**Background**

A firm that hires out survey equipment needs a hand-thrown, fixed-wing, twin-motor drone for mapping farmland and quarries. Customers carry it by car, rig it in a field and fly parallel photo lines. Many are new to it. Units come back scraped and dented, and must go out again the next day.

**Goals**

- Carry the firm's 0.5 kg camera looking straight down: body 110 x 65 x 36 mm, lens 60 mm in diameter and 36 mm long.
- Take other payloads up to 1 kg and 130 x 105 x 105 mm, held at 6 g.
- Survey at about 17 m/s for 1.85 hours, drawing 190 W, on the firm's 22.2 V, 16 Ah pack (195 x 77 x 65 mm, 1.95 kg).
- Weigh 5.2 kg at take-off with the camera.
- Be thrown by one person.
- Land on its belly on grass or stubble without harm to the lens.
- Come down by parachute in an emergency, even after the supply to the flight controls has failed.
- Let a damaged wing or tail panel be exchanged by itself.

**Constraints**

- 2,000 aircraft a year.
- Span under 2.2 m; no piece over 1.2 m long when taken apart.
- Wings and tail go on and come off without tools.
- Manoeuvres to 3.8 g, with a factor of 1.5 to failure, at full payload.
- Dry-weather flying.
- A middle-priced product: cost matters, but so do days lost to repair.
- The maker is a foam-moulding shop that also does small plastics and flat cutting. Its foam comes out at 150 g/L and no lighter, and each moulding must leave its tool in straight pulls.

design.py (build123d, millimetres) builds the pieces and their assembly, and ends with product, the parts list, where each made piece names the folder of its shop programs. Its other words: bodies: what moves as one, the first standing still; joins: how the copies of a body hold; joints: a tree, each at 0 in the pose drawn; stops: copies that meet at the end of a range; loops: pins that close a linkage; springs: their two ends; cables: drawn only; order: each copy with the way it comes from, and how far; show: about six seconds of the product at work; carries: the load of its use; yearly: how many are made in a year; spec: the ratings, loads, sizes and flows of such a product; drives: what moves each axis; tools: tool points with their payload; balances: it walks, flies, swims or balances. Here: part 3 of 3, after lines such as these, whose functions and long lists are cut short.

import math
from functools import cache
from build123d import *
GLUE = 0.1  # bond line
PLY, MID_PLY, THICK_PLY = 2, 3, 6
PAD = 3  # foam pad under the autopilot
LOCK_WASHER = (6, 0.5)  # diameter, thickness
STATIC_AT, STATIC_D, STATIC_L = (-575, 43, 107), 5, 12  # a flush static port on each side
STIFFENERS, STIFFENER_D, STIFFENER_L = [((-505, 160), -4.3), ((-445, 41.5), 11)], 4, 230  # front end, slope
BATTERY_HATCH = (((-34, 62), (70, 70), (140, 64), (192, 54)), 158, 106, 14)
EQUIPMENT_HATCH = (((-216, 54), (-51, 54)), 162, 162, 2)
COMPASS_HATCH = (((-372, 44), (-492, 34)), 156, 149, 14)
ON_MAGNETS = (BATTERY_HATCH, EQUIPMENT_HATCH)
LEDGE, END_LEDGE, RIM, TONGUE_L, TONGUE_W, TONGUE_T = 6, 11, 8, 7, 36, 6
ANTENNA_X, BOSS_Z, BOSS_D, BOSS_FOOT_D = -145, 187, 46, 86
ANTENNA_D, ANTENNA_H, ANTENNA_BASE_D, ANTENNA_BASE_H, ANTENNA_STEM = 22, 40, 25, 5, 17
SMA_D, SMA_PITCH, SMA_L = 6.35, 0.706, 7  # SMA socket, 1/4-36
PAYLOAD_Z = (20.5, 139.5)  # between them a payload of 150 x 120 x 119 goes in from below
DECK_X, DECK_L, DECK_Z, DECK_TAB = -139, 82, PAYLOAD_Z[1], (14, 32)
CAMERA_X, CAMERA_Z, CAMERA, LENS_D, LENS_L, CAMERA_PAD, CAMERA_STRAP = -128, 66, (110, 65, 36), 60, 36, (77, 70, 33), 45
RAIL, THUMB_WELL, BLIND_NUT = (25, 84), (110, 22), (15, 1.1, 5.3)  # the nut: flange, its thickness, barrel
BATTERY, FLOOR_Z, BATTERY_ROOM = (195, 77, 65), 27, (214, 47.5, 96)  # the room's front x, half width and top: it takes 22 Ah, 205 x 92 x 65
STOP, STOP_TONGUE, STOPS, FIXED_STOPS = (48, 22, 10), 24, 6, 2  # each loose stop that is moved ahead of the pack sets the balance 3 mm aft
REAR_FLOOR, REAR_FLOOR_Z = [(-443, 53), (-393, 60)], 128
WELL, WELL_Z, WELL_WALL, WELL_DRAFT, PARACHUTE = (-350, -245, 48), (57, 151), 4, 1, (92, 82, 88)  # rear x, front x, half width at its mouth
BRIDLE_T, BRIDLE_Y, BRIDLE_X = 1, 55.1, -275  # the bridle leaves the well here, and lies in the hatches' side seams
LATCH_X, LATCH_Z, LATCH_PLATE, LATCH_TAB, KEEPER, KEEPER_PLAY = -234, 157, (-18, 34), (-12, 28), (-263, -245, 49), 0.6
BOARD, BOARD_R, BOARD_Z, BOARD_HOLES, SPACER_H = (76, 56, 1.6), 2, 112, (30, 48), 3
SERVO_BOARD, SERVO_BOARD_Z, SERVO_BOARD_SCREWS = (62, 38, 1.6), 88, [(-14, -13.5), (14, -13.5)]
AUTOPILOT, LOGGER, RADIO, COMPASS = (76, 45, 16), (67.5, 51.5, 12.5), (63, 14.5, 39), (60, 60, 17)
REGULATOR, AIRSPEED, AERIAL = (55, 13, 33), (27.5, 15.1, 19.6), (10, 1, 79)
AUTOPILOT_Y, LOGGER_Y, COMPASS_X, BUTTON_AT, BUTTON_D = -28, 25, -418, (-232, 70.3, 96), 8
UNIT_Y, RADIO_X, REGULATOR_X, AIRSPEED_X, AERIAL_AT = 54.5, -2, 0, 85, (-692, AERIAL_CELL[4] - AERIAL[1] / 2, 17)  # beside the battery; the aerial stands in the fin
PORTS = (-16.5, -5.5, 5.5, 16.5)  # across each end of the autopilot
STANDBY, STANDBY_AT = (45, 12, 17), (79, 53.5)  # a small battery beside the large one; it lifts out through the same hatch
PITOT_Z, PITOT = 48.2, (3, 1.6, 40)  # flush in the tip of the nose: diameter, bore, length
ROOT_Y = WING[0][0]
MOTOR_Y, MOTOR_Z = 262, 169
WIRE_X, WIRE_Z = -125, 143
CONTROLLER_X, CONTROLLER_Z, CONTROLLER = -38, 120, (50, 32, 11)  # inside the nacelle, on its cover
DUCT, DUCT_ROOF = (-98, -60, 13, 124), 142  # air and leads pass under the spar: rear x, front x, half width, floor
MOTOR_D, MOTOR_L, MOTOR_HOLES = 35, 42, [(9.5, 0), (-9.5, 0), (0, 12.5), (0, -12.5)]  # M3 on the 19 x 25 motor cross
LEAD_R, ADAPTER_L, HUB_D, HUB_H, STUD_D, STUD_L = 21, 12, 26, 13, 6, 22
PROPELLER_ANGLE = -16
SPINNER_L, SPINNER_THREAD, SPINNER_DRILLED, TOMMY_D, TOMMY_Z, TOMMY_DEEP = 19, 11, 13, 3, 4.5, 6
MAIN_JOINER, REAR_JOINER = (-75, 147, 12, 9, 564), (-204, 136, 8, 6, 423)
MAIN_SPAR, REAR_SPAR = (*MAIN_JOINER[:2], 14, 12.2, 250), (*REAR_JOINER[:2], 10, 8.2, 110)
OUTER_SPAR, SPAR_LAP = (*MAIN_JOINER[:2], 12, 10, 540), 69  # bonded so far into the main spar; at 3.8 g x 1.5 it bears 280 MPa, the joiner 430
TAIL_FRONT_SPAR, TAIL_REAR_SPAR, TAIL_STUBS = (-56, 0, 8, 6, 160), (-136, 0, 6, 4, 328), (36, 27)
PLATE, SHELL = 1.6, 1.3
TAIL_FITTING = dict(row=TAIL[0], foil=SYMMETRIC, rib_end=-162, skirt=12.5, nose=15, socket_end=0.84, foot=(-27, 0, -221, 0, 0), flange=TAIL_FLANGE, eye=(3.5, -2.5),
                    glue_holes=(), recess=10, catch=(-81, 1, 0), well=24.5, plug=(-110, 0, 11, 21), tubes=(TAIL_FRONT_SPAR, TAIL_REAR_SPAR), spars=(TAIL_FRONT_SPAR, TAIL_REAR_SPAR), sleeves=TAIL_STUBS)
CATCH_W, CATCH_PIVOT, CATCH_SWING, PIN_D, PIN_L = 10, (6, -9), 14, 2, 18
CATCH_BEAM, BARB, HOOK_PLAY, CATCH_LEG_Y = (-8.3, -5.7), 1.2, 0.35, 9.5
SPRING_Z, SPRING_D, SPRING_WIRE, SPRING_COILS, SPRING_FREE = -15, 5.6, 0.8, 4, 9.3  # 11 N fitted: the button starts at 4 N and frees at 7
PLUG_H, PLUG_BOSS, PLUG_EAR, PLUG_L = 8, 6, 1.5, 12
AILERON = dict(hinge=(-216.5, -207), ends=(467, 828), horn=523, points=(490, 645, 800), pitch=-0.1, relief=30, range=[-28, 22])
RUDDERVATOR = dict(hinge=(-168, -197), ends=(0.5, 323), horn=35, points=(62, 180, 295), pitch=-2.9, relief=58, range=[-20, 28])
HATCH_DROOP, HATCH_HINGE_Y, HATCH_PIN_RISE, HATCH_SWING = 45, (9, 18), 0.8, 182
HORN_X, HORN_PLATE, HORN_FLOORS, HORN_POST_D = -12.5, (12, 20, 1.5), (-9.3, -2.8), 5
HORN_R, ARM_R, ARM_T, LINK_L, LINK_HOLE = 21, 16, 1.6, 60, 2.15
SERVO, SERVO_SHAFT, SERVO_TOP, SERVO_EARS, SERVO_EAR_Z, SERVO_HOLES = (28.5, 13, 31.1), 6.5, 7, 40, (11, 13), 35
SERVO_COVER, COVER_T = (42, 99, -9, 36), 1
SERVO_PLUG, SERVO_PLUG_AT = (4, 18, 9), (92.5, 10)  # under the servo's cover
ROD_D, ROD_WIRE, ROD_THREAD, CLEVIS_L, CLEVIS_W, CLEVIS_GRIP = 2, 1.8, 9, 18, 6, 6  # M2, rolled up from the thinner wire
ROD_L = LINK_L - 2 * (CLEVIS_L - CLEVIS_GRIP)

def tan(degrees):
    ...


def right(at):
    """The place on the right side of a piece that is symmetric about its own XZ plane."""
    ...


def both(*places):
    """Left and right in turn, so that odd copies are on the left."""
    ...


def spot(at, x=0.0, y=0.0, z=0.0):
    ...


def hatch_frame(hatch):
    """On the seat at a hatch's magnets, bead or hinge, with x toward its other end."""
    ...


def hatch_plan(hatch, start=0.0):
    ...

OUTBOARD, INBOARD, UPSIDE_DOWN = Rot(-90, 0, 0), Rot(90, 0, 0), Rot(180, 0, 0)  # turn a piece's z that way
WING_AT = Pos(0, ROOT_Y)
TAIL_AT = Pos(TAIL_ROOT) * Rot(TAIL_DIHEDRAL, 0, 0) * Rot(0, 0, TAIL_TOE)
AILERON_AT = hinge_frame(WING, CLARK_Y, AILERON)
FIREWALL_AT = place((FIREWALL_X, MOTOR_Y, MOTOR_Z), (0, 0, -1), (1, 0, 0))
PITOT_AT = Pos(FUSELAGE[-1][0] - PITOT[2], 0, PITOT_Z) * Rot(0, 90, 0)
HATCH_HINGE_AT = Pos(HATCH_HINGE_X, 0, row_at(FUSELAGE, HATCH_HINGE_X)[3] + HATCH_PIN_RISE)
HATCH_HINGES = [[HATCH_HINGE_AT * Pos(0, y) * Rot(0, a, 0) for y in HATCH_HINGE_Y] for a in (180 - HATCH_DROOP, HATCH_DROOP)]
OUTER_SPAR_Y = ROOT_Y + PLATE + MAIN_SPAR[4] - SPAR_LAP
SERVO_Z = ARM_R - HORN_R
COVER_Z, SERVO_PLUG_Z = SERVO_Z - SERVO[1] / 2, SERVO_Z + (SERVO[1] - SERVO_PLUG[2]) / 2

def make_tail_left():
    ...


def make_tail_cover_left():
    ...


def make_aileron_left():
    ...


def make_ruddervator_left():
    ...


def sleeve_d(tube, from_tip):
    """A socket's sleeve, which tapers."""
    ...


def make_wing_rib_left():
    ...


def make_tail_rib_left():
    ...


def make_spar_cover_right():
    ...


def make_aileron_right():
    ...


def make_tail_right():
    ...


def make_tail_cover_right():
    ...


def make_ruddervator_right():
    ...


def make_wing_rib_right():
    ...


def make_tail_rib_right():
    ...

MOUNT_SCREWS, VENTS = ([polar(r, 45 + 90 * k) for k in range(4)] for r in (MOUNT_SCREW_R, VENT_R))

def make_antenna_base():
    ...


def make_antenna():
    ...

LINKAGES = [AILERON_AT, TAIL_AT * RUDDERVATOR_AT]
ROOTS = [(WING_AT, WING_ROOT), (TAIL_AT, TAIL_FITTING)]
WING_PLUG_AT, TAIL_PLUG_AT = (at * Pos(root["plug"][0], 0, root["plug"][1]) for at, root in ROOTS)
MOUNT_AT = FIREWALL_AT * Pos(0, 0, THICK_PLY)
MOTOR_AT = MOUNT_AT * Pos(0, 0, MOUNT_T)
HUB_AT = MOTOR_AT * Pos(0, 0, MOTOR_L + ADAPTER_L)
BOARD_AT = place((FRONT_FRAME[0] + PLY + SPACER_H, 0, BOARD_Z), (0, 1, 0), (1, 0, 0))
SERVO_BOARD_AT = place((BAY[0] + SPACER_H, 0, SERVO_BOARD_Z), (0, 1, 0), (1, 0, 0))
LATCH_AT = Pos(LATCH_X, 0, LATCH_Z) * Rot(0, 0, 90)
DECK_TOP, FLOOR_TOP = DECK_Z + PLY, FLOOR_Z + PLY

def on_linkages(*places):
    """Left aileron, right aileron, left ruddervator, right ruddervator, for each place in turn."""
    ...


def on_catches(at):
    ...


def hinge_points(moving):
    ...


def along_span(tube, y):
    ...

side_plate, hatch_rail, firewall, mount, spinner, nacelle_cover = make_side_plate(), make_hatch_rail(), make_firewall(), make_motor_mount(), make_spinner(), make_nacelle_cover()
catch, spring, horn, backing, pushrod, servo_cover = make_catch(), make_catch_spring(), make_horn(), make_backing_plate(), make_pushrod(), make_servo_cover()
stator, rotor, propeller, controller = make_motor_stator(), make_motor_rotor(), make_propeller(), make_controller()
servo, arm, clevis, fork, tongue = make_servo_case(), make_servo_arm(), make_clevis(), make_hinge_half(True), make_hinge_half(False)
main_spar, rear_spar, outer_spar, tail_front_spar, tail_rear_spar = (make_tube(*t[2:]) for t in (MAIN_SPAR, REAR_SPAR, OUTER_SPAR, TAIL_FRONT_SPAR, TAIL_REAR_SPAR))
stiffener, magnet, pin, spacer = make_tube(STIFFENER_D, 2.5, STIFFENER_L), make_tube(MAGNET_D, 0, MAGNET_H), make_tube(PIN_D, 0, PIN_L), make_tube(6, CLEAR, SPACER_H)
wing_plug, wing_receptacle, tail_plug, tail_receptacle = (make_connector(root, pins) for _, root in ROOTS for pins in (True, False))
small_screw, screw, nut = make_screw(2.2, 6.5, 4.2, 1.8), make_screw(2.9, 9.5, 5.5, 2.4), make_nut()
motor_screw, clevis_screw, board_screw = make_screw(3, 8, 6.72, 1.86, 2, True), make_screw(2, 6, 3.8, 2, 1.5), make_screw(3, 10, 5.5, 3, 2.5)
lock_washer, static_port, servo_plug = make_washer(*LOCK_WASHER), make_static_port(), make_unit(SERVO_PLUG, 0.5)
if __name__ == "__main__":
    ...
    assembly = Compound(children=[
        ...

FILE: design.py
        Location() * make_spar_cover_right(),  # Spar cover right-1
        *[Pos(0, y) * nacelle_cover for y in (0, -2 * MOTOR_Y)],  # Nacelle cover
        Location() * make_aileron_left(),  # Aileron left-1
        Location() * make_aileron_right(),  # Aileron right-1
        WING_AT * make_wing_rib_left(),  # Wing rib left-1
        right(WING_AT) * make_wing_rib_right(),  # Wing rib right-1
        *[at * main_spar for at in both(along_span(MAIN_SPAR, ROOT_Y + PLATE))],  # Main spar
        *[at * rear_spar for at in both(along_span(REAR_SPAR, ROOT_Y + PLATE))],  # Rear spar
        *[at * outer_spar for at in both(along_span(OUTER_SPAR, OUTER_SPAR_Y))],  # Outer spar
        TAIL_AT * make_tail_left(),  # Tail left-1
        right(TAIL_AT) * make_tail_right(),  # Tail right-1
        TAIL_AT * make_tail_cover_left(),  # Tail cover left-1
        right(TAIL_AT) * make_tail_cover_right(),  # Tail cover right-1
        TAIL_AT * make_ruddervator_left(),  # Ruddervator left-1
        right(TAIL_AT) * make_ruddervator_right(),  # Ruddervator right-1
        TAIL_AT * make_tail_rib_left(),  # Tail rib left-1
        right(TAIL_AT) * make_tail_rib_right(),  # Tail rib right-1
        *[at * tail_front_spar for at in both(TAIL_AT * along_span(TAIL_FRONT_SPAR, -TAIL_STUBS[0]))],  # Tail front spar
        *[at * tail_rear_spar for at in both(TAIL_AT * along_span(TAIL_REAR_SPAR, -TAIL_STUBS[1]))],  # Tail rear spar
        *[at * catch for at in on_catches(Location())],  # Catch
        *[at * pin for at in on_catches(Pos(-PIN_L / 2, *CATCH_PIVOT) * Rot(0, 90, 0))],  # Catch pin
        *[at * spring for at in on_catches(Pos(0, PLATE, SPRING_Z) * OUTBOARD)],  # Catch spring
        *[at * wing_plug for at in both(WING_PLUG_AT * INBOARD)],  # Wing plug
        *[at * wing_receptacle for at in both(WING_PLUG_AT * OUTBOARD)],  # Wing receptacle
        *[at * tail_plug for at in both(TAIL_PLUG_AT * INBOARD)],  # Tail plug
        *[at * tail_receptacle for at in both(TAIL_PLUG_AT * OUTBOARD)],  # Tail receptacle
        *[at * small_screw for way in (INBOARD, OUTBOARD) for s in (-1, 1) for plug, (_, root) in zip((WING_PLUG_AT, TAIL_PLUG_AT), ROOTS)
          for at in both(plug * way * Pos(s * root["plug"][3] / 2, 0, -PLUG_BOSS - PLUG_EAR) * UPSIDE_DOWN)],  # Connector screw
        *[at * firewall for at in both(FIREWALL_AT)],  # Firewall
        *[at * mount for at in both(MOUNT_AT)],  # Motor mount
        *[at * lock_washer for x, y in MOUNT_SCREWS for at in both(MOTOR_AT * Pos(x, y))],  # Lock washer
        *[at * screw for x, y in MOUNT_SCREWS for at in both(MOTOR_AT * Pos(x, y, LOCK_WASHER[1]))],  # Mount screw
        *[at * motor_screw for x, y in MOTOR_HOLES for at in both(MOUNT_AT * Pos(x, y, 0.04) * UPSIDE_DOWN)],  # Motor screw
        *[at * stator for at in both(MOTOR_AT)],  # Motor stator
        *[at * rotor for at in both(MOTOR_AT)],  # Motor rotor
        *[at * Rot(0, 0, PROPELLER_ANGLE) * propeller for at in both(HUB_AT)],  # Propeller
        *[at * spinner for at in both(HUB_AT * Pos(0, 0, HUB_H))],  # Spinner
        *[at * controller for at in both(Pos(CONTROLLER_X, MOTOR_Y, CONTROLLER_Z))],  # Motor controller
        *[at * servo for at in (*on_linkages(Pos(LINK_L, 0, SERVO_Z) * INBOARD), LATCH_AT)],  # Servo
        *[at * arm for at in (*on_linkages(Pos(LINK_L, 0, SERVO_Z) * INBOARD * Rot(0, 0, -90)), LATCH_AT * Rot(0, 0, 90))],  # Servo arm
        *[at * servo_plug for at in on_linkages(Pos(*SERVO_PLUG_AT, SERVO_PLUG_Z - SERVO_PLUG[2] / 2))],  # Servo plug
        *[at * (Pos(0, 0, COVER_T) * UPSIDE_DOWN if k % 2 else Location()) * servo_cover for k, at in enumerate(on_linkages(Pos(0, 0, COVER_Z - COVER_T)))],  # Servo cover
        *[at * horn for at in on_linkages(Location())],  # Horn
        *[at * backing for at in on_linkages(Pos(HORN_X, 0, HORN_FLOORS[1]))],  # Backing plate
        *[at * small_screw for at in on_linkages(Pos(HORN_X, 0, HORN_FLOORS[1] + HORN_PLATE[2]))],  # Horn screw
        *[at * pushrod for at in on_linkages(Pos(LINK_L / 2, 0, -HORN_R))],  # Pushrod
        *[at * clevis for at in on_linkages(Pos(0, 0, -HORN_R) * OUTBOARD, Pos(LINK_L, 0, -HORN_R) * OUTBOARD * Rot(0, 0, 180))],  # Clevis
        *[at * clevis_screw for at in on_linkages(*(Pos(x, CLEVIS_W / 2, -HORN_R) * OUTBOARD for x in (0, LINK_L)))],  # Clevis screw
        *[at * fork for at in hinge_points(False)],  # Hinge fork
        *[at * tongue for at in hinge_points(True)],  # Hinge tongue
        Pos(ANTENNA_X, 0, BOSS_Z) * make_antenna_base(),  # Antenna base-1
        Pos(ANTENNA_X, 0, BOSS_Z + ANTENNA_BASE_H) * make_antenna(),  # Antenna-1
    ])


# ---------------------------------------------------------------- product

SIDES = [(1, "left", 1), (2, "right", -1)]
PANELS = [(k + 2 * i, side, panel, surface, spec) for i, (panel, surface, spec) in enumerate((("Wing", "Aileron", AILERON), ("Tail", "Ruddervator", RUDDERVATOR))) for k, side, _ in SIDES]
HALVES = ["Fuselage left-1", "Fuselage right-1"]
MOTOR = "brushless outrunner motor 2820, 380 KV, 22.2 V 450 W, with M6 left-hand propeller adapter"
SERVO_NAME = "metal-geared servo 23 g, 6 V, 0.36 N m, with arm"
HINGE_NAME = "pinned nylon hinge point 2.5 x 30"


def copies(name, *numbers):
    return [f"{name}-{n}" for n in numbers]


def made(names, material, finish, **more):
    return {n: {"folder": n.lower().replace(" ", "_"), "material": material, "finish": finish, **more} for n in names}


def handed(*names):
    return [f"{n} {side}" for n in names for _, side, _ in SIDES]

def bought(name, material, finish, grams, *threads):
    return {"bought": name, "material": material, "finish": finish, "grams": grams, **({"threads": list(threads)} if threads else {})}


def thread(male, d, pitch, a, b, **hand):
    return {"male": male, "d": d, "pitch": pitch, "from": list(a), "to": list(b), **hand}


def carbon(d, bore, length):
    return bought(f"roll-wrapped carbon fibre tube {d} x {bore} x {length}", "carbon fibre", "black plastic", round(1.55e-3 * math.pi / 4 * (d * d - bore * bore) * length, 1))


pieces = {
    **made([*handed("Fuselage", "Wing", "Spar cover", "Aileron", "Tail", "Tail cover", "Ruddervator"), "Nacelle cover", "Battery hatch", "Equipment hatch", "Parachute hatch", "Compass hatch",
            "Camera hatch", "Parachute well"], "foam", "white plastic"),
    **made(["Belly cushion"], "foam", "light grey plastic"),
    **made(["Camera pad", "Autopilot pad", "Battery stop"], "foam", "black rubber"),
    **made(handed("Wing socket", "Wing rib", "Tail socket", "Tail rib"), "PA6", "black plastic"),
    **made(["Catch"], "PA6-GF30", "grey plastic"),
    **made(["Horn", "Backing plate"], "PA6", "white plastic"),
    **made(["Servo cover"], "PC", "white plastic"),
    **made(["Front frame", "Rear frame", "Side plate", "Hatch rail", "Deck", "Camera tray", "Battery floor", "Rear floor", "Latch plate", "Keeper", "Firewall",
            "Front tail former", "Rear tail former"], "plywood", "plywood"),
    **made(["Motor mount"], "aluminium 6061-T6", "black anodised"),
    **made(["Spinner"], "aluminium 6061-T6", "black anodised", threads=[thread(False, STUD_D, 1, (0, 0, 0), (0, 0, SPINNER_THREAD), left=True)]),
    **made(["Pushrod"], "stainless steel 304", "stainless steel", threads=[thread(True, ROD_D, 0.4, (s * ROD_L / 2, 0, 0), (s * (ROD_L / 2 - ROD_THREAD), 0, 0)) for s in (-1, 1)]),
    **made(["Catch spring"], "stainless steel 304", "stainless steel"),
    **made(["Power board", "Servo board"], "FR4", "green plastic"),
    "Motor stator": bought(MOTOR, "aluminium", "black anodised", 83, *(thread(False, 3, 0.5, (*p, 0), (*p, 5)) for p in MOTOR_HOLES)),
    "Motor rotor": bought(MOTOR, "steel", "black anodised", 60, thread(True, STUD_D, 1, (0, 0, MOTOR_L + ADAPTER_L + HUB_H - 3), (0, 0, MOTOR_L + ADAPTER_L + STUD_L), left=True)),
    "Propeller": bought("two-blade propeller 13 x 8 inch, bore 6", "PA6-GF30", "black plastic", 24),
    "Motor controller": bought("brushless motor controller 6S 40 A with brake, low-voltage cut-off, heat plate, shrunk sleeve and 3.5 mm bullet plugs", "FR4", "black plastic", 32),
    "Servo": bought(SERVO_NAME, "PA6-GF30", "black plastic", 21.5),
    "Servo arm": bought(SERVO_NAME, "PA6", "white plastic", 1.5),
    "Servo plug": bought("keyed inline plug and socket, 3 pins at 2.54, 3 A", "PBT", "black plastic", 0.8),
    "Clevis": bought("aluminium clevis M2 x 20", "aluminium", "aluminium", 0.7, thread(False, ROD_D, 0.4, (CLEVIS_L, 0, 0), (CLEVIS_L - CLEVIS_GRIP - 2, 0, 0)),
                     thread(False, 2, 0.4, (0, 0, -ARM_T / 2 - 0.1), (0, 0, -CLEVIS_W / 2))),
    "Hinge fork": bought(HINGE_NAME, "PA6", "white plastic", 0.1),
    "Hinge tongue": bought(HINGE_NAME, "PA6", "white plastic", 0.1),
    "Wing plug": bought("blind-mate plug, 2 x 40 A and 5 signal pins, gold-plated", "PBT", "black plastic", 7),
    "Wing receptacle": bought("blind-mate socket, 2 x 40 A and 5 signal contacts, gold-plated", "PBT", "black plastic", 7),
    "Tail plug": bought("blind-mate plug, 3 pins at 2.54, 3 A, gold-plated", "PBT", "black plastic", 1.5),
    "Tail receptacle": bought("blind-mate socket, 3 contacts at 2.54, 3 A, gold-plated", "PBT", "black plastic", 1.5),
    **{name: carbon(*tube[2:]) for name, tube in (("Main joiner", MAIN_JOINER), ("Rear joiner", REAR_JOINER), ("Main spar", MAIN_SPAR), ("Rear spar", REAR_SPAR), ("Outer spar", OUTER_SPAR),
                                                  ("Tail front spar", TAIL_FRONT_SPAR), ("Tail rear spar", TAIL_REAR_SPAR))},
    "Stiffener": carbon(STIFFENER_D, 2.5, STIFFENER_L),
    "Battery": bought("lithium polymer battery pack 6S 22.2 V 16 Ah, with XT60 plug and balance lead", "lithium polymer", "blue plastic", 1950),
    "Standby battery": bought("lithium polymer battery pack 2S 7.4 V 300 mAh, with plug and balance lead", "lithium polymer", "blue plastic", 20),
    "Camera": bought("42-megapixel mapping camera, 35 mm lens, with its own cell", "magnesium", "black plastic", 500),
    "Lens guard": bought("optical glass window 58 x 2", "glass", "clear", 13),
    "Autopilot": bought("autopilot 5 V 2.5 W, two inertial sensors, two barometers, 14 PWM outputs", "ABS", "dark grey plastic", 37),
    "Satellite logger": bought("GNSS logger 5 V 1 W, 10 Hz, with event input", "aluminium", "aluminium", 52.5),
    "Telemetry radio": bought("telemetry radio 915 MHz, 5 V 1 W, with coaxial aerial socket", "aluminium", "black anodised", 40),
    "Radio aerial": bought("self-adhesive dipole aerial 915 MHz, 79 x 10, with coaxial lead", "FR4", "black plastic", 1.5),
    "Compass": bought("navigation receiver with compass, 5 V 0.5 W", "ABS", "black plastic", 54),
    "Airspeed sensor": bought("airspeed sensor 0 to 1 psi, 5 V, I2C", "ABS", "black plastic", 10.8),
    "Servo regulator": bought("servo voltage regulator 6S to 6 V 10 A", "aluminium", "#c0281e paint", 57),
    "Arming button": bought("arming push button switch with lamp, 3.3 V", "ABS", "#c0281e plastic", 3),
    "Pitot tube": bought("straight pitot tube 3 x 40", "aluminium", "aluminium", 0.5),
    "Static port": bought("flush static port 5 x 12, for a 3 mm hose", "aluminium", "aluminium", 0.3),
    "Antenna": bought("helical GNSS antenna 22 x 40, SMA", "ABS", "black plastic", 16, thread(False, SMA_D, SMA_PITCH, (0, 0, 0), (0, 0, SMA_L + 1.5))),
    "Antenna base": bought("SMA antenna mount with flange 25", "aluminium", "#2f6b3c paint", 9, thread(True, SMA_D, SMA_PITCH, (0, 0, ANTENNA_BASE_H), (0, 0, ANTENNA_BASE_H + SMA_L))),
    "Parachute": bought("packed parachute for 7 kg, with spring-loaded pilot chute", "fabric", "#e06a1c plastic", 235),
    "Battery strap": bought("hook-and-loop strap 20 x 350", "fabric", "black plastic", 6),
    "Camera strap": bought("hook-and-loop strap 20 x 350", "fabric", "black plastic", 6),
    "Thumb screw": bought("knurled thumb screw DIN 464 M4 x 8, nylon", "PA6", "white plastic", 1.2, thread(True, 4, 0.7, (0, 0, 0), (0, 0, -8))),
    "Blind nut": bought("flanged blind nut M4, short barrel", "steel", "zinc steel", 1.6, thread(False, 4, 0.7, (0, 0, GLUE - MID_PLY), (0, 0, BLIND_NUT[1]))),
    "Lock washer": bought("serrated lock washer DIN 6798 A 3.2", "steel", "zinc steel", 0.1),
    "Spacer": bought("round spacer M3 x 3, bore 3.2, outside 6, nylon", "PA6", "white plastic", 0.1),
    **{name: {"bought": size} for name, size in (
        ("Magnet", "MAGNET 6x3"), ("Catch pin", "ISO2338 2x18"), ("Mount screw", "TAPPING 2.9x9.5"), ("Servo screw", "TAPPING 2.2x6.5"),
        ("Connector screw", "TAPPING 2.2x6.5"), ("Horn screw", "TAPPING 2.2x6.5"), ("Motor screw", "ISO10642 M3x8"), ("Clevis screw", "ISO4762 M2x6"),
        ("Board screw", "ISO4762 M3x10"), ("Board nut", "ISO4032 M3"))},
}

X, Y, Z = Vector(1, 0, 0), Vector(0, 1, 0), Vector(0, 0, 1)


def put(names, way=None, travel=30, **more):
    return {"put": [names] if isinstance(names, str) else names, **({"from": way, "travel": travel} if way else {}), **more}


def glued(names, *others):
    return [[a, b, "glue"] for a in ([names] if isinstance(names, str) else names) for b in others]


HATCH_FORKS, HATCH_TONGUES = (copies(name, 13, 14, 15, 16) for name in ("Hinge fork", "Hinge tongue"))
TAIL_FORMERS, BATTERY_STOPS = ["Front tail former-1", "Rear tail former-1"], copies("Battery stop", *range(1, STOPS + 1))
bodies = {"frame": [], "parachute hatch": ["Parachute hatch-1", "Keeper-1", *HATCH_TONGUES], "parachute latch": ["Servo arm-5"]}
joints = [{"name": "parachute latch", "type": "hinge", "on": "frame", "moves": "parachute latch", "at": spot(LATCH_AT), "axis": Z, "range": [0, 90]},
          {"name": "parachute hatch", "type": "hinge", "on": "frame", "moves": "parachute hatch", "at": spot(HATCH_HINGE_AT), "axis": -Y, "range": [0, HATCH_SWING],
           "after": {"parachute latch": 90}, "holds_by": "load"}]  # the servo's arm is the bolt; the pilot chute's spring and then the airflow throw the hatch open
drives = [{"joint": "parachute latch", "by": ["Servo-5", "Servo arm-5"], "rated": 0.12, "peak": 0.36, "speed": 460}]
stops = [{"joint": "parachute hatch", "at": HATCH_SWING, "between": ["Parachute hatch-1", "Compass hatch-1"]}]
loops, springs, panel_steps, socket_steps = [], [], [], []
# Avionics, pads, lens guard, motor controllers and servo covers stick on double-sided tape, the servos, their plugs and the nacelle covers on peelable
# contact adhesive, the standby battery on hook-and-loop tape, all listed as glue; the straps close by hook and loop, listed as tie
joins = [
    *glued(*HALVES),
    *glued(["Front frame-1", "Rear frame-1", "Battery floor-1", "Rear floor-1", "Parachute well-1", "Belly cushion-1", *TAIL_FORMERS, *copies("Hatch rail", 1, 2), *copies("Stiffener", 1, 2)], *HALVES),
    *glued(copies("Side plate", 1, 2), "Front frame-1", "Rear frame-1", "Deck-1"),
    *glued(["Battery floor-1", "Hatch rail-2", BATTERY_STOPS[0]], "Front frame-1"), *glued(["Latch plate-1", "Hatch rail-1"], "Rear frame-1"), *glued("Latch plate-1", "Parachute well-1"),
    *glued([*BATTERY_STOPS[:FIXED_STOPS], "Belly cushion-1", "Standby battery-1", "Airspeed sensor-1", "Servo regulator-1", "Telemetry radio-1"], "Battery floor-1"), *glued("Compass-1", "Rear floor-1"),
    *glued(["Autopilot pad-1", "Satellite logger-1"], "Deck-1"), *glued("Autopilot-1", "Autopilot pad-1"), *glued(["Camera pad-1", "Camera hatch-1", "Lens guard-1"], "Camera tray-1"),
    *glued(["Pitot tube-1", "Arming button-1", "Radio aerial-1"], HALVES[0]), *glued(["Keeper-1", *HATCH_TONGUES], "Parachute hatch-1"),
    *glued(copies("Magnet", 5, 6), "Battery hatch-1"), *glued([*copies("Magnet", 7, 8), "Antenna base-1"], "Equipment hatch-1"), *(["Compass hatch-1", half, "snap"] for half in HALVES),
    *([f"Blind nut-{k}", f"Hatch rail-{k}", "glue"] for k in (1, 2)),
    *([f"Board nut-{k}", f"Board screw-{k}", "glue"] for k in range(1, 7)),  # thread locker
    *([f"Magnet-{k}", f"Magnet-{k + 4}", "magnet"] for k in range(1, 5)),
    *([strap, other, "tie"] for strap in copies("Battery strap", 1, 2) for other in ("Battery-1", "Battery floor-1")),
    *([strap, other, "tie"] for strap in copies("Camera strap", 1, 2) for other in ("Camera-1", "Camera tray-1")),
    *([stop, "Battery floor-1", "rests"] for stop in BATTERY_STOPS[FIXED_STOPS:]), ["Parachute-1", "Parachute well-1", "rests"]]

for n, side, panel, surface, spec in PANELS:
    k, is_wing = 2 - n % 2, panel == "Wing"
    root, link, latch = (Plane(places[n - 1]) for places in (both(WING_AT, TAIL_AT), on_linkages(Location()), on_catches(Location())))
    out, withdrawal = latch.y_dir, 4 + (MAIN_JOINER[4] / 2 - ROOT_Y if is_wing else max(TAIL_STUBS))
    body, flap = f"{side} {panel.lower()}", f"{side} {surface.lower()}"
    foam, rib, socket, control = (f"{name} {side}-1" for name in (panel, f"{panel} rib", f"{panel} socket", surface))
    points = [k + 2 * i + (0 if is_wing else 6) for i in range(3)]
    spars = [f"{name}-{k}" for name in (("Main spar", "Rear spar", "Outer spar") if is_wing else ("Tail front spar", "Tail rear spar"))]
    washers, mount_screws, motor_screws = (copies(name, *range(k, 9, 2)) for name in ("Lock washer", "Mount screw", "Motor screw"))
    cover = f"Spar cover {side}-1" if is_wing else f"Tail cover {side}-1"
    power = [*(f"{name}-{k}" for name in ("Nacelle cover", "Firewall", "Motor mount", "Motor stator", "Motor controller")), *washers, *mount_screws, *motor_screws] if is_wing else []
    bodies |= {
        body: [foam, cover, rib, *spars, *power, f"{panel} plug-{k}", *copies("Connector screw", n, n + 4), f"Catch pin-{n}", f"Catch spring-{n}", f"Servo-{n}", f"Servo plug-{n}", f"Servo cover-{n}",
               *copies("Hinge fork", *points)],
        f"{body} catch": [f"Catch-{n}"],
        flap: [control, f"Horn-{n}", f"Backing plate-{n}", f"Horn screw-{n}", *copies("Hinge tongue", *points)],
        f"{flap} servo": [f"Servo arm-{n}"],
        f"{flap} rod": [f"Pushrod-{n}", *copies("Clevis", n, n + 4), *copies("Clevis screw", n, n + 4)]}
    joints += [
        {"name": body, "type": "slide", "on": "frame", "moves": body, "at": spot(root.location, *((MAIN_JOINER[0], 0, MAIN_JOINER[1]) if is_wing else TAIL_FRONT_SPAR[:1])), "axis": out,
         "range": [0, withdrawal], "comes_out": True, "after": {f"{body} catch": CATCH_SWING}, "holds_by": [f"Catch-{n}", socket]},
        {"name": f"{body} catch", "type": "hinge", "on": body, "moves": f"{body} catch", "at": spot(latch.location, 0, *CATCH_PIVOT),
         "axis": -latch.x_dir, "range": [0, CATCH_SWING]},
        {"name": flap, "type": "hinge", "on": body, "moves": flap, "at": link.origin, "axis": link.y_dir, "range": spec["range"]},
        {"name": f"{flap} servo", "type": "hinge", "on": body, "moves": f"{flap} servo", "at": spot(link.location, LINK_L, 0, SERVO_Z), "axis": link.y_dir},
        {"name": f"{flap} rod", "type": "hinge", "on": flap, "moves": f"{flap} rod", "at": spot(link.location, 0, 0, -HORN_R), "axis": link.y_dir}]
    loops.append({"between": [f"{flap} rod", f"{flap} servo"], "at": spot(link.location, LINK_L, 0, -HORN_R), "axis": link.y_dir})
    drives.append({"joint": flap, "by": [f"Servo-{n}", f"Servo arm-{n}"], "rated": round(0.12 * HORN_R / ARM_R, 2), "peak": round(0.36 * HORN_R / ARM_R, 2), "speed": round(460 * ARM_R / HORN_R)})
    springs.append({"copy": f"Catch spring-{n}", "from": [body, spot(latch.location, 0, PLATE, SPRING_Z)], "to": [f"{body} catch", spot(latch.location, 0, CATCH_LEG_Y, SPRING_Z)]})
    stops += [{"joint": f"{body} catch", "at": angle, "between": [f"Catch-{n}", rib]} for angle in (0, CATCH_SWING)]
    joins += [*glued(f"Servo cover-{n}", cover), *glued([rib, cover, *spars, f"Servo-{n}", f"Servo plug-{n}", *copies("Hinge fork", *points)], foam), *glued(spars[:2], rib), *glued([f"Horn-{n}", *copies("Hinge tongue", *points)], control),
              *glued(socket, HALVES[k - 1], *([f"Side plate-{k}"] if is_wing else TAIL_FORMERS)),
              *glued(f"Catch pin-{n}", rib), *(j for i in (n, n + 4) for j in glued([f"Clevis screw-{i}", f"Pushrod-{n}"], f"Clevis-{i}"))]  # the clevises take thread locker
    fixed_way, moving_way = (Plane(hinge_points(moving)[points[0] - 1]).x_dir for moving in (False, True))
    steps = [
        *([{"group": f"{body} spar", "steps": [put(spars[0]), put(spars[2], out, SPAR_LAP + 10)]}] if is_wing else []),
        put(foam), put(f"@{body} spar" if is_wing else spars[0], -root.z_dir, 40), put(spars[1], -root.z_dir, 40),
        {"group": f"{body} rib", "steps": [
            put(rib), put(f"Catch spring-{n}", out), put(f"Catch-{n}", out, 40, turn={"at": joints[-4]["at"], "axis": joints[-4]["axis"], "angle": 10}),
            put(f"Catch pin-{n}", path=[latch.x_dir * (2 * k - 3) * (PIN_L + 1), out * 30]),
            put(f"{panel} plug-{k}", out), put(copies("Connector screw", n, n + 4), out)]},
        put(f"@{body} rib", -out, 60), put(f"Servo plug-{n}", -link.z_dir, 40),  # the harness between the plugs is laid in its open channels
        put(cover, -root.z_dir, 50), put([f"Servo-{n}", f"Servo arm-{n}"], -link.z_dir, 40),
        put([*copies("Hinge fork", *points), *copies("Hinge tongue", *points)], -fixed_way, 70),
        {"group": flap, "steps": [put(control), put(f"Horn-{n}", -link.z_dir), put(f"Backing plate-{n}", link.z_dir), put(f"Horn screw-{n}", link.z_dir)]},
        put(f"@{flap}", moving_way, 70)]
    if is_wing:
        drive = f"{side} propeller"
        bodies[drive] = [f"Motor rotor-{k}", f"Propeller-{k}", f"Spinner-{k}"]
        joints.append({"name": drive, "type": "hinge", "on": body, "moves": drive, "at": spot(both(MOTOR_AT)[k - 1]), "axis": -X})
        drives.append({"joint": drive, "by": [f"Motor stator-{k}", f"Motor rotor-{k}"], "rated": 0.26, "peak": 0.49, "speed": 8440 * 6})  # at 240 W and 450 W, 0.0251 N m/A
        joins += [*glued([f"Nacelle cover-{k}", f"Firewall-{k}"], foam), *glued(spars[2], spars[0]), *glued(f"Motor controller-{k}", f"Nacelle cover-{k}"),
                  *glued([*copies("Magnet", k, k + 2), *HATCH_FORKS[k - 1::2], f"Side plate-{k}", f"Static port-{k}"], HALVES[k - 1])]
        joins += glued(motor_screws, f"Motor stator-{k}")  # thread locker
        steps += [
            put(f"Firewall-{k}", -Z, 100),
            {"group": f"{side} motor", "steps": [put([f"Motor stator-{k}", f"Motor rotor-{k}"]), put(f"Motor mount-{k}", -X), put(motor_screws, -X)]},
            put(f"@{side} motor", X, 60), put(washers, X, 100), put(mount_screws, X, 100),
            {"group": f"{side} controller", "steps": [put(f"Nacelle cover-{k}"), put(f"Motor controller-{k}", Z)]},
            put(f"@{side} controller", -Z, 40)]  # plugged to harness and motor before the cover shuts
    steps += [
        put(f"Servo cover-{n}", -link.z_dir),
        {"group": f"{flap} rod", "steps": [put(f"Pushrod-{n}"), put(f"Clevis-{n}", -link.x_dir), put(f"Clevis-{n + 4}", link.x_dir)]},  # screwed on, which sets the neutral
        put(f"@{flap} rod", -link.z_dir), put(copies("Clevis screw", n, n + 4), link.y_dir * (3 - 2 * k), 12)]
    panel_steps += [{"group": body, "steps": steps}, put(f"@{body}", out, withdrawal + 25)]  # the catch rides up on its ramp
    socket_steps += [{"group": f"{body} socket", "steps": [put(socket), put(f"{panel} receptacle-{k}", -out, 60), put(copies("Connector screw", n + 8, n + 12), -out, 60)]},
                     put(f"@{body} socket", out, withdrawal + 60)]
    if n == 1:  # the joiners go in while the left socket's glue is wet and the right socket slides on over them, so that all bores set in line
        socket_steps.append(put(["Main joiner-1", "Rear joiner-1"], Y, 400))


def hatch_steps(name, hatch, magnets, *more):
    """Its tongue goes in first, and its other end drops onto the magnets or snaps in."""
    seat, end = Plane(hatch_frame(hatch)), max(hatch_plan(hatch))[0]
    swing = {"at": spot(seat.location, end + 1, 0, 2 * TONGUE_T), "axis": seat.y_dir, "angle": 9 if hatch == COMPASS_HATCH else 7}
    back = seat.x_dir * -12 + seat.z_dir * 1.5
    if not magnets:
        return [put(f"{name}-1", turn=swing, path=[back, Z * 80])]
    return [{"group": name, "steps": [put(f"{name}-1"), put(copies("Magnet", *magnets), -seat.z_dir), *more]}, put(f"@{name}", turn=swing, path=[back, Z * 80])]


def frame_steps(name, board, *posts):
    """The nuts of both boards stay in reach: through the camera hatch, and through the rear frame's windows."""
    return {"group": name, "steps": [put(f"{name}-1"), put(copies("Spacer", *posts), X), put(board, X), put(copies("Board screw", *posts), X), put(copies("Board nut", *posts), -X)]}


order = [
    {"group": "plywood box", "steps": [
        put("Side plate-1"), put("Deck-1", -Y), put("Side plate-2", -Y),
        frame_steps("Rear frame", "Servo board-1", 5, 6), put("@Rear frame", -X), frame_steps("Front frame", "Power board-1", 1, 2, 3, 4), put("@Front frame", X),
        put("Hatch rail-1", -X), put("Hatch rail-2", X), put(copies("Blind nut", 1, 2), Z), put("Battery floor-1", X), put("Latch plate-1", -X),
        *(put(stop, path=[X * 25, Z * 40]) for stop in BATTERY_STOPS[:FIXED_STOPS]), put(["Airspeed sensor-1", "Servo regulator-1", "Telemetry radio-1"], Z)]},
    put(HALVES[0]), put(["Arming button-1", "Radio aerial-1"], -Y, 100), put("Static port-1", Y), put("@plywood box", -Y, 100),
    put([*copies("Stiffener", 1, 2), *TAIL_FORMERS, "Rear floor-1", "Pitot tube-1"], -Y, 80),
    {"group": "right half", "steps": [put(HALVES[1]), put("Static port-2", -Y)]}, put("@right half", -Y, 100),  # leads and hoses are laid before it shuts
    *socket_steps, put("Belly cushion-1", -Z, 40), put("Parachute well-1", Z, 130),
    *(put(copies("Magnet", 2 * k + 1, 2 * k + 2), Plane(hatch_frame(hatch)).z_dir, 40) for k, hatch in enumerate(ON_MAGNETS)),
    put(["Autopilot pad-1", "Satellite logger-1", "Compass-1"], Z, 60), put("Autopilot-1", Z, 60),
    {"group": "camera hatch", "steps": [
        put("Camera tray-1"), put("Camera pad-1", Z), put("Lens guard-1", Z, 60), put("Camera-1", Z, 60), put(copies("Camera strap", 1, 2), in_place="tied"), put("Camera hatch-1", -Z)]},
    put("@camera hatch", -Z, 120), put(copies("Thumb screw", 1, 2), -Z),
    put(["Servo-5", "Servo arm-5"], Z, 70), put(copies("Servo screw", 1, 2), Z, 50), put("Parachute-1", Z, 120),
    put([*HATCH_FORKS, *HATCH_TONGUES], -Plane(HATCH_HINGES[0][0]).x_dir, 40),
    {"group": "parachute hatch", "steps": [put("Parachute hatch-1"), put("Keeper-1", -Z)]},
    put("@parachute hatch", Z, 40, aside={"Servo arm-5": [10, 0, 3]}),  # it goes onto its hinges standing open, and shuts with the arm turned away
    put("Battery-1", path=[X * -38, Z * 160]), put("Standby battery-1", Z, 160), *(put(stop, Z, 160) for stop in BATTERY_STOPS[FIXED_STOPS:]), put(copies("Battery strap", 1, 2), in_place="tied"),
    *hatch_steps("Battery hatch", BATTERY_HATCH, (5, 6)),
    *hatch_steps("Equipment hatch", EQUIPMENT_HATCH, (7, 8), put("Antenna base-1", Z), put("Antenna-1", Z)),
    *hatch_steps("Compass hatch", COMPASS_HATCH, ()),
    *panel_steps, put(copies("Propeller", 1, 2), X), put(copies("Spinner", 1, 2), X)]


def cable(body, d, colour, *points):
    """A lead that runs straight between these points and bends round each."""
    p = [Vector(q) for q in points]
    ways = [(b - a).normalized() for a, b in zip(p, p[1:])]
    turns = [0, *(tan(a.get_angle(b) / 2) + 0.01 for a, b in zip(ways, ways[1:])), 0]
    radii = [((b - a).length - 0.1) / (s + t) for a, b, s, t in zip(p, p[1:], turns, turns[1:])]
    through = [(p[0], ways[0])]
    for k in range(1, len(p) - 1):
        reach = turns[k] * min(radii[k - 1], radii[k], 20 * d)
        through += [(p[k] - ways[k - 1] * reach, ways[k - 1]), (p[k] + ways[k] * reach, ways[k])]
    return {"d": d, "finish": f"{colour} rubber", "through": [[body, q, way] for q, way in (*through, (p[-1], ways[-1]))]}


def sided(s, *points):
    return [(x, s * y, z) for x, y, z in points]


def eye_round(tube, z):
    """A leg of the bridle, from its seam down to a sewn eye round a socket's sleeve."""
    (x, mid), r = tube[:2], (sleeve_d(tube, 10) + BRIDLE_T) / 2 + 2 * GLUE
    return [(x + u, BRIDLE_Y, v) for u, v in ((0, z), (r, z), (r, mid - r), (-r, mid - r), (-r, mid + 0.75 * r), (0.4 * r, mid + 1.2 * r), (r - BRIDLE_T, mid + 1.3 * r))]


def port(end, k, *lengths):
    """Points on the way out of one of the autopilot's front (1) or rear (-1) sockets."""
    return [(DECK_X + end * (AUTOPILOT[0] / 2 + long), AUTOPILOT_Y + PORTS[k], DECK_TOP + PAD + AUTOPILOT[2] / 2) for long in (-2, *lengths)]


def logger_port(end, k, *lengths):
    return [(DECK_X + end * (LOGGER[0] / 2 + long), LOGGER_Y + PORTS[k], DECK_TOP + LOGGER[2] / 2) for long in (-2, *lengths)]


RED, ORANGE, BLUE = "#c0281e", "#d9822b", "#2456a8"
BOARD_X, SERVO_BOARD_X = spot(BOARD_AT, 0, 0, BOARD[2]).X, spot(SERVO_BOARD_AT, 0, 0, SERVO_BOARD[2] + 1.3).X
PLUG_IN, PLUG_OUT = ROOT_Y - PLUG_L, ROOT_Y + PLUG_L
BATTERY_TOP, RADIO_TOP, REGULATOR_TOP, HOSE_Z = FLOOR_TOP + BATTERY[2], FLOOR_TOP + RADIO[2], FLOOR_TOP + REGULATOR[2], FLOOR_TOP + 14
COMPASS_Z, CAMERA_PORT_Z = REAR_FLOOR_Z + PLY + COMPASS[2] / 2, CAMERA_Z + CAMERA[2] / 2
# Rails
#   22.2 V, 10 A cruising, 40 A peak: battery, 12 AWG, XT60 plug (the hard disconnect), power board J1, shunt, two 30 A fuses; from J2 and J3 by 16 AWG through
#       the wing connectors to the two 40 A motor controllers, and by three phase leads with bullet plugs to each motor (17 A at full throttle).
#       On a fresh pack the autopilot holds the shunt's current to 38 A, which keeps each motor within its 450 W. The controllers brake the propellers.
#   6 V, 10 A: servo regulator on J4 behind a 4 A fuse, by 18 AWG to the servo board; from there through a 1.1 A resettable fuse each to five servos of 1 A at stall, 22 AWG.
#   5 V, 3 A: converter on the power board behind a 2 A fuse, J5, to the autopilot, which feeds compass, airspeed sensor, logger and radio.
#       Through a diode on the servo board it also works the parachute servo when the 6 V rail is dead.
#       A second diode, in that servo's 6 V feed, keeps the 5 V off the dead rail and the other servos.
#       The standby battery on J6 feeds a second 5 V converter. Both reach the rail through a diode each, and the second is set 0.2 V lower, so that it steps in only when the first fails.
#   The flight pack has no cut-off of its own: the autopilot turns home at 3.5 V a cell, and the controllers stop the motors at 3.2.
# Signals
#   Autopilot outputs, by way of the servo board: throttle and aileron through each wing connector, ruddervator through each tail connector, parachute servo; direct: camera trigger.
#   Autopilot inputs: volts of both batteries and the flight pack's amperes (J5), compass, airspeed, radio, logger, arming button (it inhibits both motors).
#   Logger: coaxial lead from the antenna, event lead from the camera's flash contact. Radio: coaxial lead to the aerial in the fin.
cables = [
    # Battery, regulator in and out, 5 V, and the ribbon to the servo board
    cable("frame", 4.2, "black", (32, 16, BATTERY_TOP), (32, 16, 126), (-10, 56, 126), (BOARD_X + 2.1, 56, 126), (BOARD_X + 2.1, 30, 126)),
    cable("frame", 4.2, RED, (26, 24, BATTERY_TOP), (26, 24, 119), (-10, 56, 119), (BOARD_X + 2.1, 56, 119), (BOARD_X + 2.1, 30, 119)),
    cable("frame", 2.2, RED, (BOARD_X + 1.1, -30, 122), (BOARD_X + 1.1, -UNIT_Y, 122), (-16, -UNIT_Y, 96), (-16, -UNIT_Y, REGULATOR_TOP)),
    cable("frame", 2.6, RED, (12, -UNIT_Y, REGULATOR_TOP), (12, -UNIT_Y, 80), (-26, -67, 80), (-188, -68, 53), (SERVO_BOARD_X, -68, 50), (SERVO_BOARD_X, 0, 44), (SERVO_BOARD_X, 0, 74)),
    cable("frame", 2, "black", *port(1, 1, 8), (-80, -33, 156), (-66, -28, 155), (-47, -6, 147.5), (BOARD_X + 2, 0, 147), (BOARD_X + 2, 0, 136)),
    cable("frame", 2, "black", *port(-1, 1, 10), (-210.5, -20, 149), (-210.5, -12, 126), (SERVO_BOARD_X, -8, 114), (SERVO_BOARD_X, -8, 104)),
    # Standby battery
    cable("frame", 2, RED, (*STANDBY_AT, FLOOR_TOP + STANDBY[2]), (*STANDBY_AT, 92), (-16, 52, 92), (BOARD_X + 1, 30, 92)),
    # Airspeed sensor, its pitot hose and its static hose, which forks to both ports
    cable("frame", 1.6, "black", *port(1, 0, 8), (-80, -44, 155.5), (-66, -44, 155), (-48, -43, 147.5), (-36, -44, 146), (-14, -62, 112), (AIRSPEED_X, -UNIT_Y, 64), (AIRSPEED_X, -UNIT_Y, FLOOR_TOP + AIRSPEED[2])),
    cable("frame", 3, "white", spot(PITOT_AT), spot(PITOT_AT, 0, 0, -12), (218, -38, PITOT_Z), (202, -50, 47), (130, -UNIT_Y, HOSE_Z), (AIRSPEED_X + AIRSPEED[0] / 2, -UNIT_Y, HOSE_Z)),
    cable("frame", 3, "white", (AIRSPEED_X - AIRSPEED[0] / 2, -UNIT_Y, HOSE_Z), (62, -UNIT_Y, HOSE_Z), (34, -68, 50), (-30, -68, 68), (-150, -74, 70), (-208, -61, 63), (-222, -59, 63), (-350, -55, 90),
          (-480, -14, 104), (-530, 0, STATIC_AT[2]), (-560, 0, STATIC_AT[2]), (STATIC_AT[0], 0, STATIC_AT[2]), (STATIC_AT[0], STATIC_L - STATIC_AT[1], STATIC_AT[2])),
    cable("frame", 3, "white", (-560, 0, STATIC_AT[2]), (STATIC_AT[0], 0, STATIC_AT[2]), (STATIC_AT[0], STATIC_AT[1] - STATIC_L, STATIC_AT[2])),
    # Radio and its aerial
    cable("frame", 1.6, "black", *port(1, 3, 8), (-80, -6, 156), (-66, 14, 156), (-49, 42, 148), (-38.5, 43, 148), (-38.5, 43, 92), (-18, UNIT_Y, 80), (-18, UNIT_Y, RADIO_TOP)),
    cable("frame", 1.8, "black", (14, UNIT_Y, RADIO_TOP), (14, UNIT_Y, 82), (-26, 68, 78), (-190, 69, 64), (-214, 60, 62), (-350, 55, 90), (-480, 14, 108),
          (-530, 3, 111), (-570, 0, 111), (-644, 0, 109), (*AERIAL_AT[:2], 108), (*AERIAL_AT[:2], AERIAL_AT[2] + AERIAL[2])),
    # Arming button, logger, compass and antenna
    cable("frame", 1.6, "black", *port(-1, 2, 19), (-196, 45, 150), (-222, 46, 136), (BUTTON_AT[0], 48, BUTTON_AT[2]), BUTTON_AT),
    cable("frame", 1.6, "black", *port(-1, 3, 10), *logger_port(-1, 0, 14)[::-1]),
    cable("frame", 1.6, "black", *port(-1, 0, 10), (-220, -46, 137), (-244, -54, 124), (-350, -54, 116), (-470, -20, 118), (-470, 0, COMPASS_Z), (COMPASS_X - COMPASS[0] / 2 + 2, 0, COMPASS_Z)),
    cable("frame", 1.8, "black", (ANTENNA_X, 0, BOSS_Z - ANTENNA_STEM), (ANTENNA_X, 0, 159), (-185, 14, 159), (-185, 38, 159), (-120, 38, 159), (-88, 16, 160), *logger_port(1, 3, 17)[::-1]),
    # The camera's trigger and event leads lie in a loop, so that its hatch comes right out before they are unplugged
    cable("frame", 1.6, "black", *port(1, 2, 13), (-88, -24, 124), (-180, -42, 116), (-180, -10, 113), (-58, -4, 110), (-58, 0, CAMERA_PORT_Z), (CAMERA_X + CAMERA[0] / 2 - 2, 0, CAMERA_PORT_Z)),
    cable("frame", 1.6, "black", *logger_port(1, 0, 17), (-88, 12, 126), (-184, 48, 122), (-184, 8, 116), (-80, 6, 114), (-80, 30, 114), (CAMERA_X, 20, 113), (CAMERA_X, 20, CAMERA_Z + CAMERA[2])),
    # Parachute servo
    cable("frame", 2, ORANGE, (SERVO_BOARD_X, 10, 104), (SERVO_BOARD_X, 10, 122), (SERVO_BOARD_X, 34, 112), (-222, 42, 110), (LATCH_X, 42, 130), (LATCH_X, SERVO[0] - SERVO_SHAFT, 130))]
for k, side, s in SIDES:
    wing, tail, plug_x = f"{side} wing", f"{side} tail", TAIL_FITTING["plug"][0]
    rear, front = CONTROLLER_X - CONTROLLER[0] / 2, CONTROLLER_X + CONTROLLER[0] / 2
    under_spar = [(-104, 139), (-91, DUCT[3] + 3.5), (rear, DUCT[3] + 3.5)]
    for dx, colour, z in ((9, RED, 104), (-9, "black", 99)):
        x = WIRE_X + dx
        cables += [
            cable("frame", 3, colour, *sided(s, (BOARD_X + 1.5, 30, z), (BOARD_X + 1.5, 68, z), (-56, 68, z), (x, 67, z), (x, 67, WIRE_Z), (x, PLUG_IN, WIRE_Z))),
            cable(wing, 3, colour, *sided(s, (x, PLUG_OUT, WIRE_Z), (x, MOTOR_Y - dx / 2, WIRE_Z), *((u, MOTOR_Y - dx / 2, v) for u, v in under_spar)))]
    # The bridle has four legs of aramid tape 4 x 1 (2.5 kN). They rise out of the open seams and pull on the joiners; the front ones take the opening shock
    for tube, x, z in ((MAIN_JOINER, BRIDLE_X - 5, 167), (REAR_JOINER, BRIDLE_X + 5, 163)):
        over_rim = WELL_Z[1] + BRIDLE_T / 2
        cables.append(cable("frame", BRIDLE_T, "white", *sided(
            s, (x, 28, WELL_Z[0] + WELL_WALL + PARACHUTE[2]), (x, 36, over_rim), (x, BRIDLE_Y - 3.3, over_rim), (x, BRIDLE_Y, over_rim), (x + 32, BRIDLE_Y, z), *eye_round(tube, z))))
    inline = [(SERVO_PLUG_AT[0], SERVO_PLUG_AT[1] + way * (SERVO_PLUG[1] / 2 + y), SERVO_PLUG_Z) for way, y in ((-1, 9), (-1, 0), (1, 0), (1, 8))]
    phase = [(front, 125), (-5, 125), (-4.5, MOTOR_Z - LEAD_R), (spot(MOTOR_AT).X, MOTOR_Z - LEAD_R)]
    cables += [
        cable("frame", 2.6, ORANGE, *sided(s, (SERVO_BOARD_X, 27, 97), (SERVO_BOARD_X, 71, 97), (-186, 71, 97), (WIRE_X, 73, 102), (WIRE_X, 70, WIRE_Z), (WIRE_X, PLUG_IN, WIRE_Z))),
        cable(wing, 1.4, "white", *sided(s, (WIRE_X + 3, PLUG_OUT, WIRE_Z), (WIRE_X + 3, MOTOR_Y, WIRE_Z), *((u, MOTOR_Y, v) for u, v in under_spar))),
        cable(wing, 2, ORANGE, *sided(s, (WIRE_X - 2, PLUG_OUT, WIRE_Z), (WIRE_X - 2, 226, WIRE_Z), (WIRE_X, 255, 149), (WIRE_X, 280, WIRE_Z), (WIRE_X, 490, 141), *(spot(AILERON_AT, *p) for p in inline[:2]))),
        *(cable(wing, 2.4, colour, *sided(s, *((x, MOTOR_Y + dy, z) for x, z in phase))) for dy, colour in ((-3, RED), (0, "black"), (3, BLUE))),
        cable("frame", 2, ORANGE, *sided(s, (SERVO_BOARD_X, 27, 82), (SERVO_BOARD_X, 52, 85), (-226, 54, 88), (-350, 54, 102), (-480, 14, 114), (-540, 4, 115), (-570, 3, 115),
                                         (-630, 2, 112.5), (-660, 2, 112.5), spot(TAIL_AT, plug_x, -38), spot(TAIL_AT, plug_x, -PLUG_L))),
        cable(tail, 2, ORANGE, *sided(s, *(spot(TAIL_AT, plug_x + x, y, -2) for x, y in ((0, PLUG_L), (0, 23), (14, 33))), *(spot(LINKAGES[1], *p) for p in inline[:2]))),
        *(cable(body, 2, ORANGE, *sided(s, *(spot(at, *p) for p in (*inline[2:], (LINK_L + SERVO[0] - SERVO_SHAFT, *inline[3][1:]))))) for body, at in zip((wing, tail), LINKAGES))]


def flight(seconds, turns, roll=0, pitch=0, yaw=0):
    return {"seconds": seconds, "steady": True, "move": {
        "left propeller": 360 * turns, "right propeller": 360 * turns, "left aileron": -roll, "right aileron": roll, "left ruddervator": pitch + yaw, "right ruddervator": pitch - yaw}}


product = {
    "name": "Twin-motor V-tail survey aircraft", "yearly": 2000,
    "pieces": pieces, "bodies": bodies, "joins": joins, "joints": joints, "stops": stops, "loops": loops, "springs": springs, "drives": drives, "cables": cables, "order": order,
    "tools": [{"on": "Camera tray-1", "at": [CAMERA_X, 0, CAMERA_Z], "payload_kg": 1}],
    "carries": [{"on": ["Camera tray-1"], "newtons": 10}],
    "balances": True,  # it flies: centre of gravity near x = -83 with the pack forward and -96 with it aft, neutral point near -126
    "show": [flight(1, 3, pitch=28), flight(1, 7, roll=22, yaw=18), flight(1.2, 12, roll=-22, yaw=-18), flight(0.8, 15, pitch=-20), flight(0.6, 16),
             {"move": {"parachute latch": 90}, "seconds": 0.5}, {"move": {"parachute hatch": HATCH_SWING}, "seconds": 0.9}],
    "spec": {"grams": 5200, "size": [None, 1960, None], "volts": 22.2, "watts": 190, "run_hours": 1.85,
             "loads": [{"on": "Camera tray-1", "newtons": 60, "way": -Z, "at": [CAMERA_X, 0, PAYLOAD_Z[0]]}]},  # the whole payload at 6 g
}
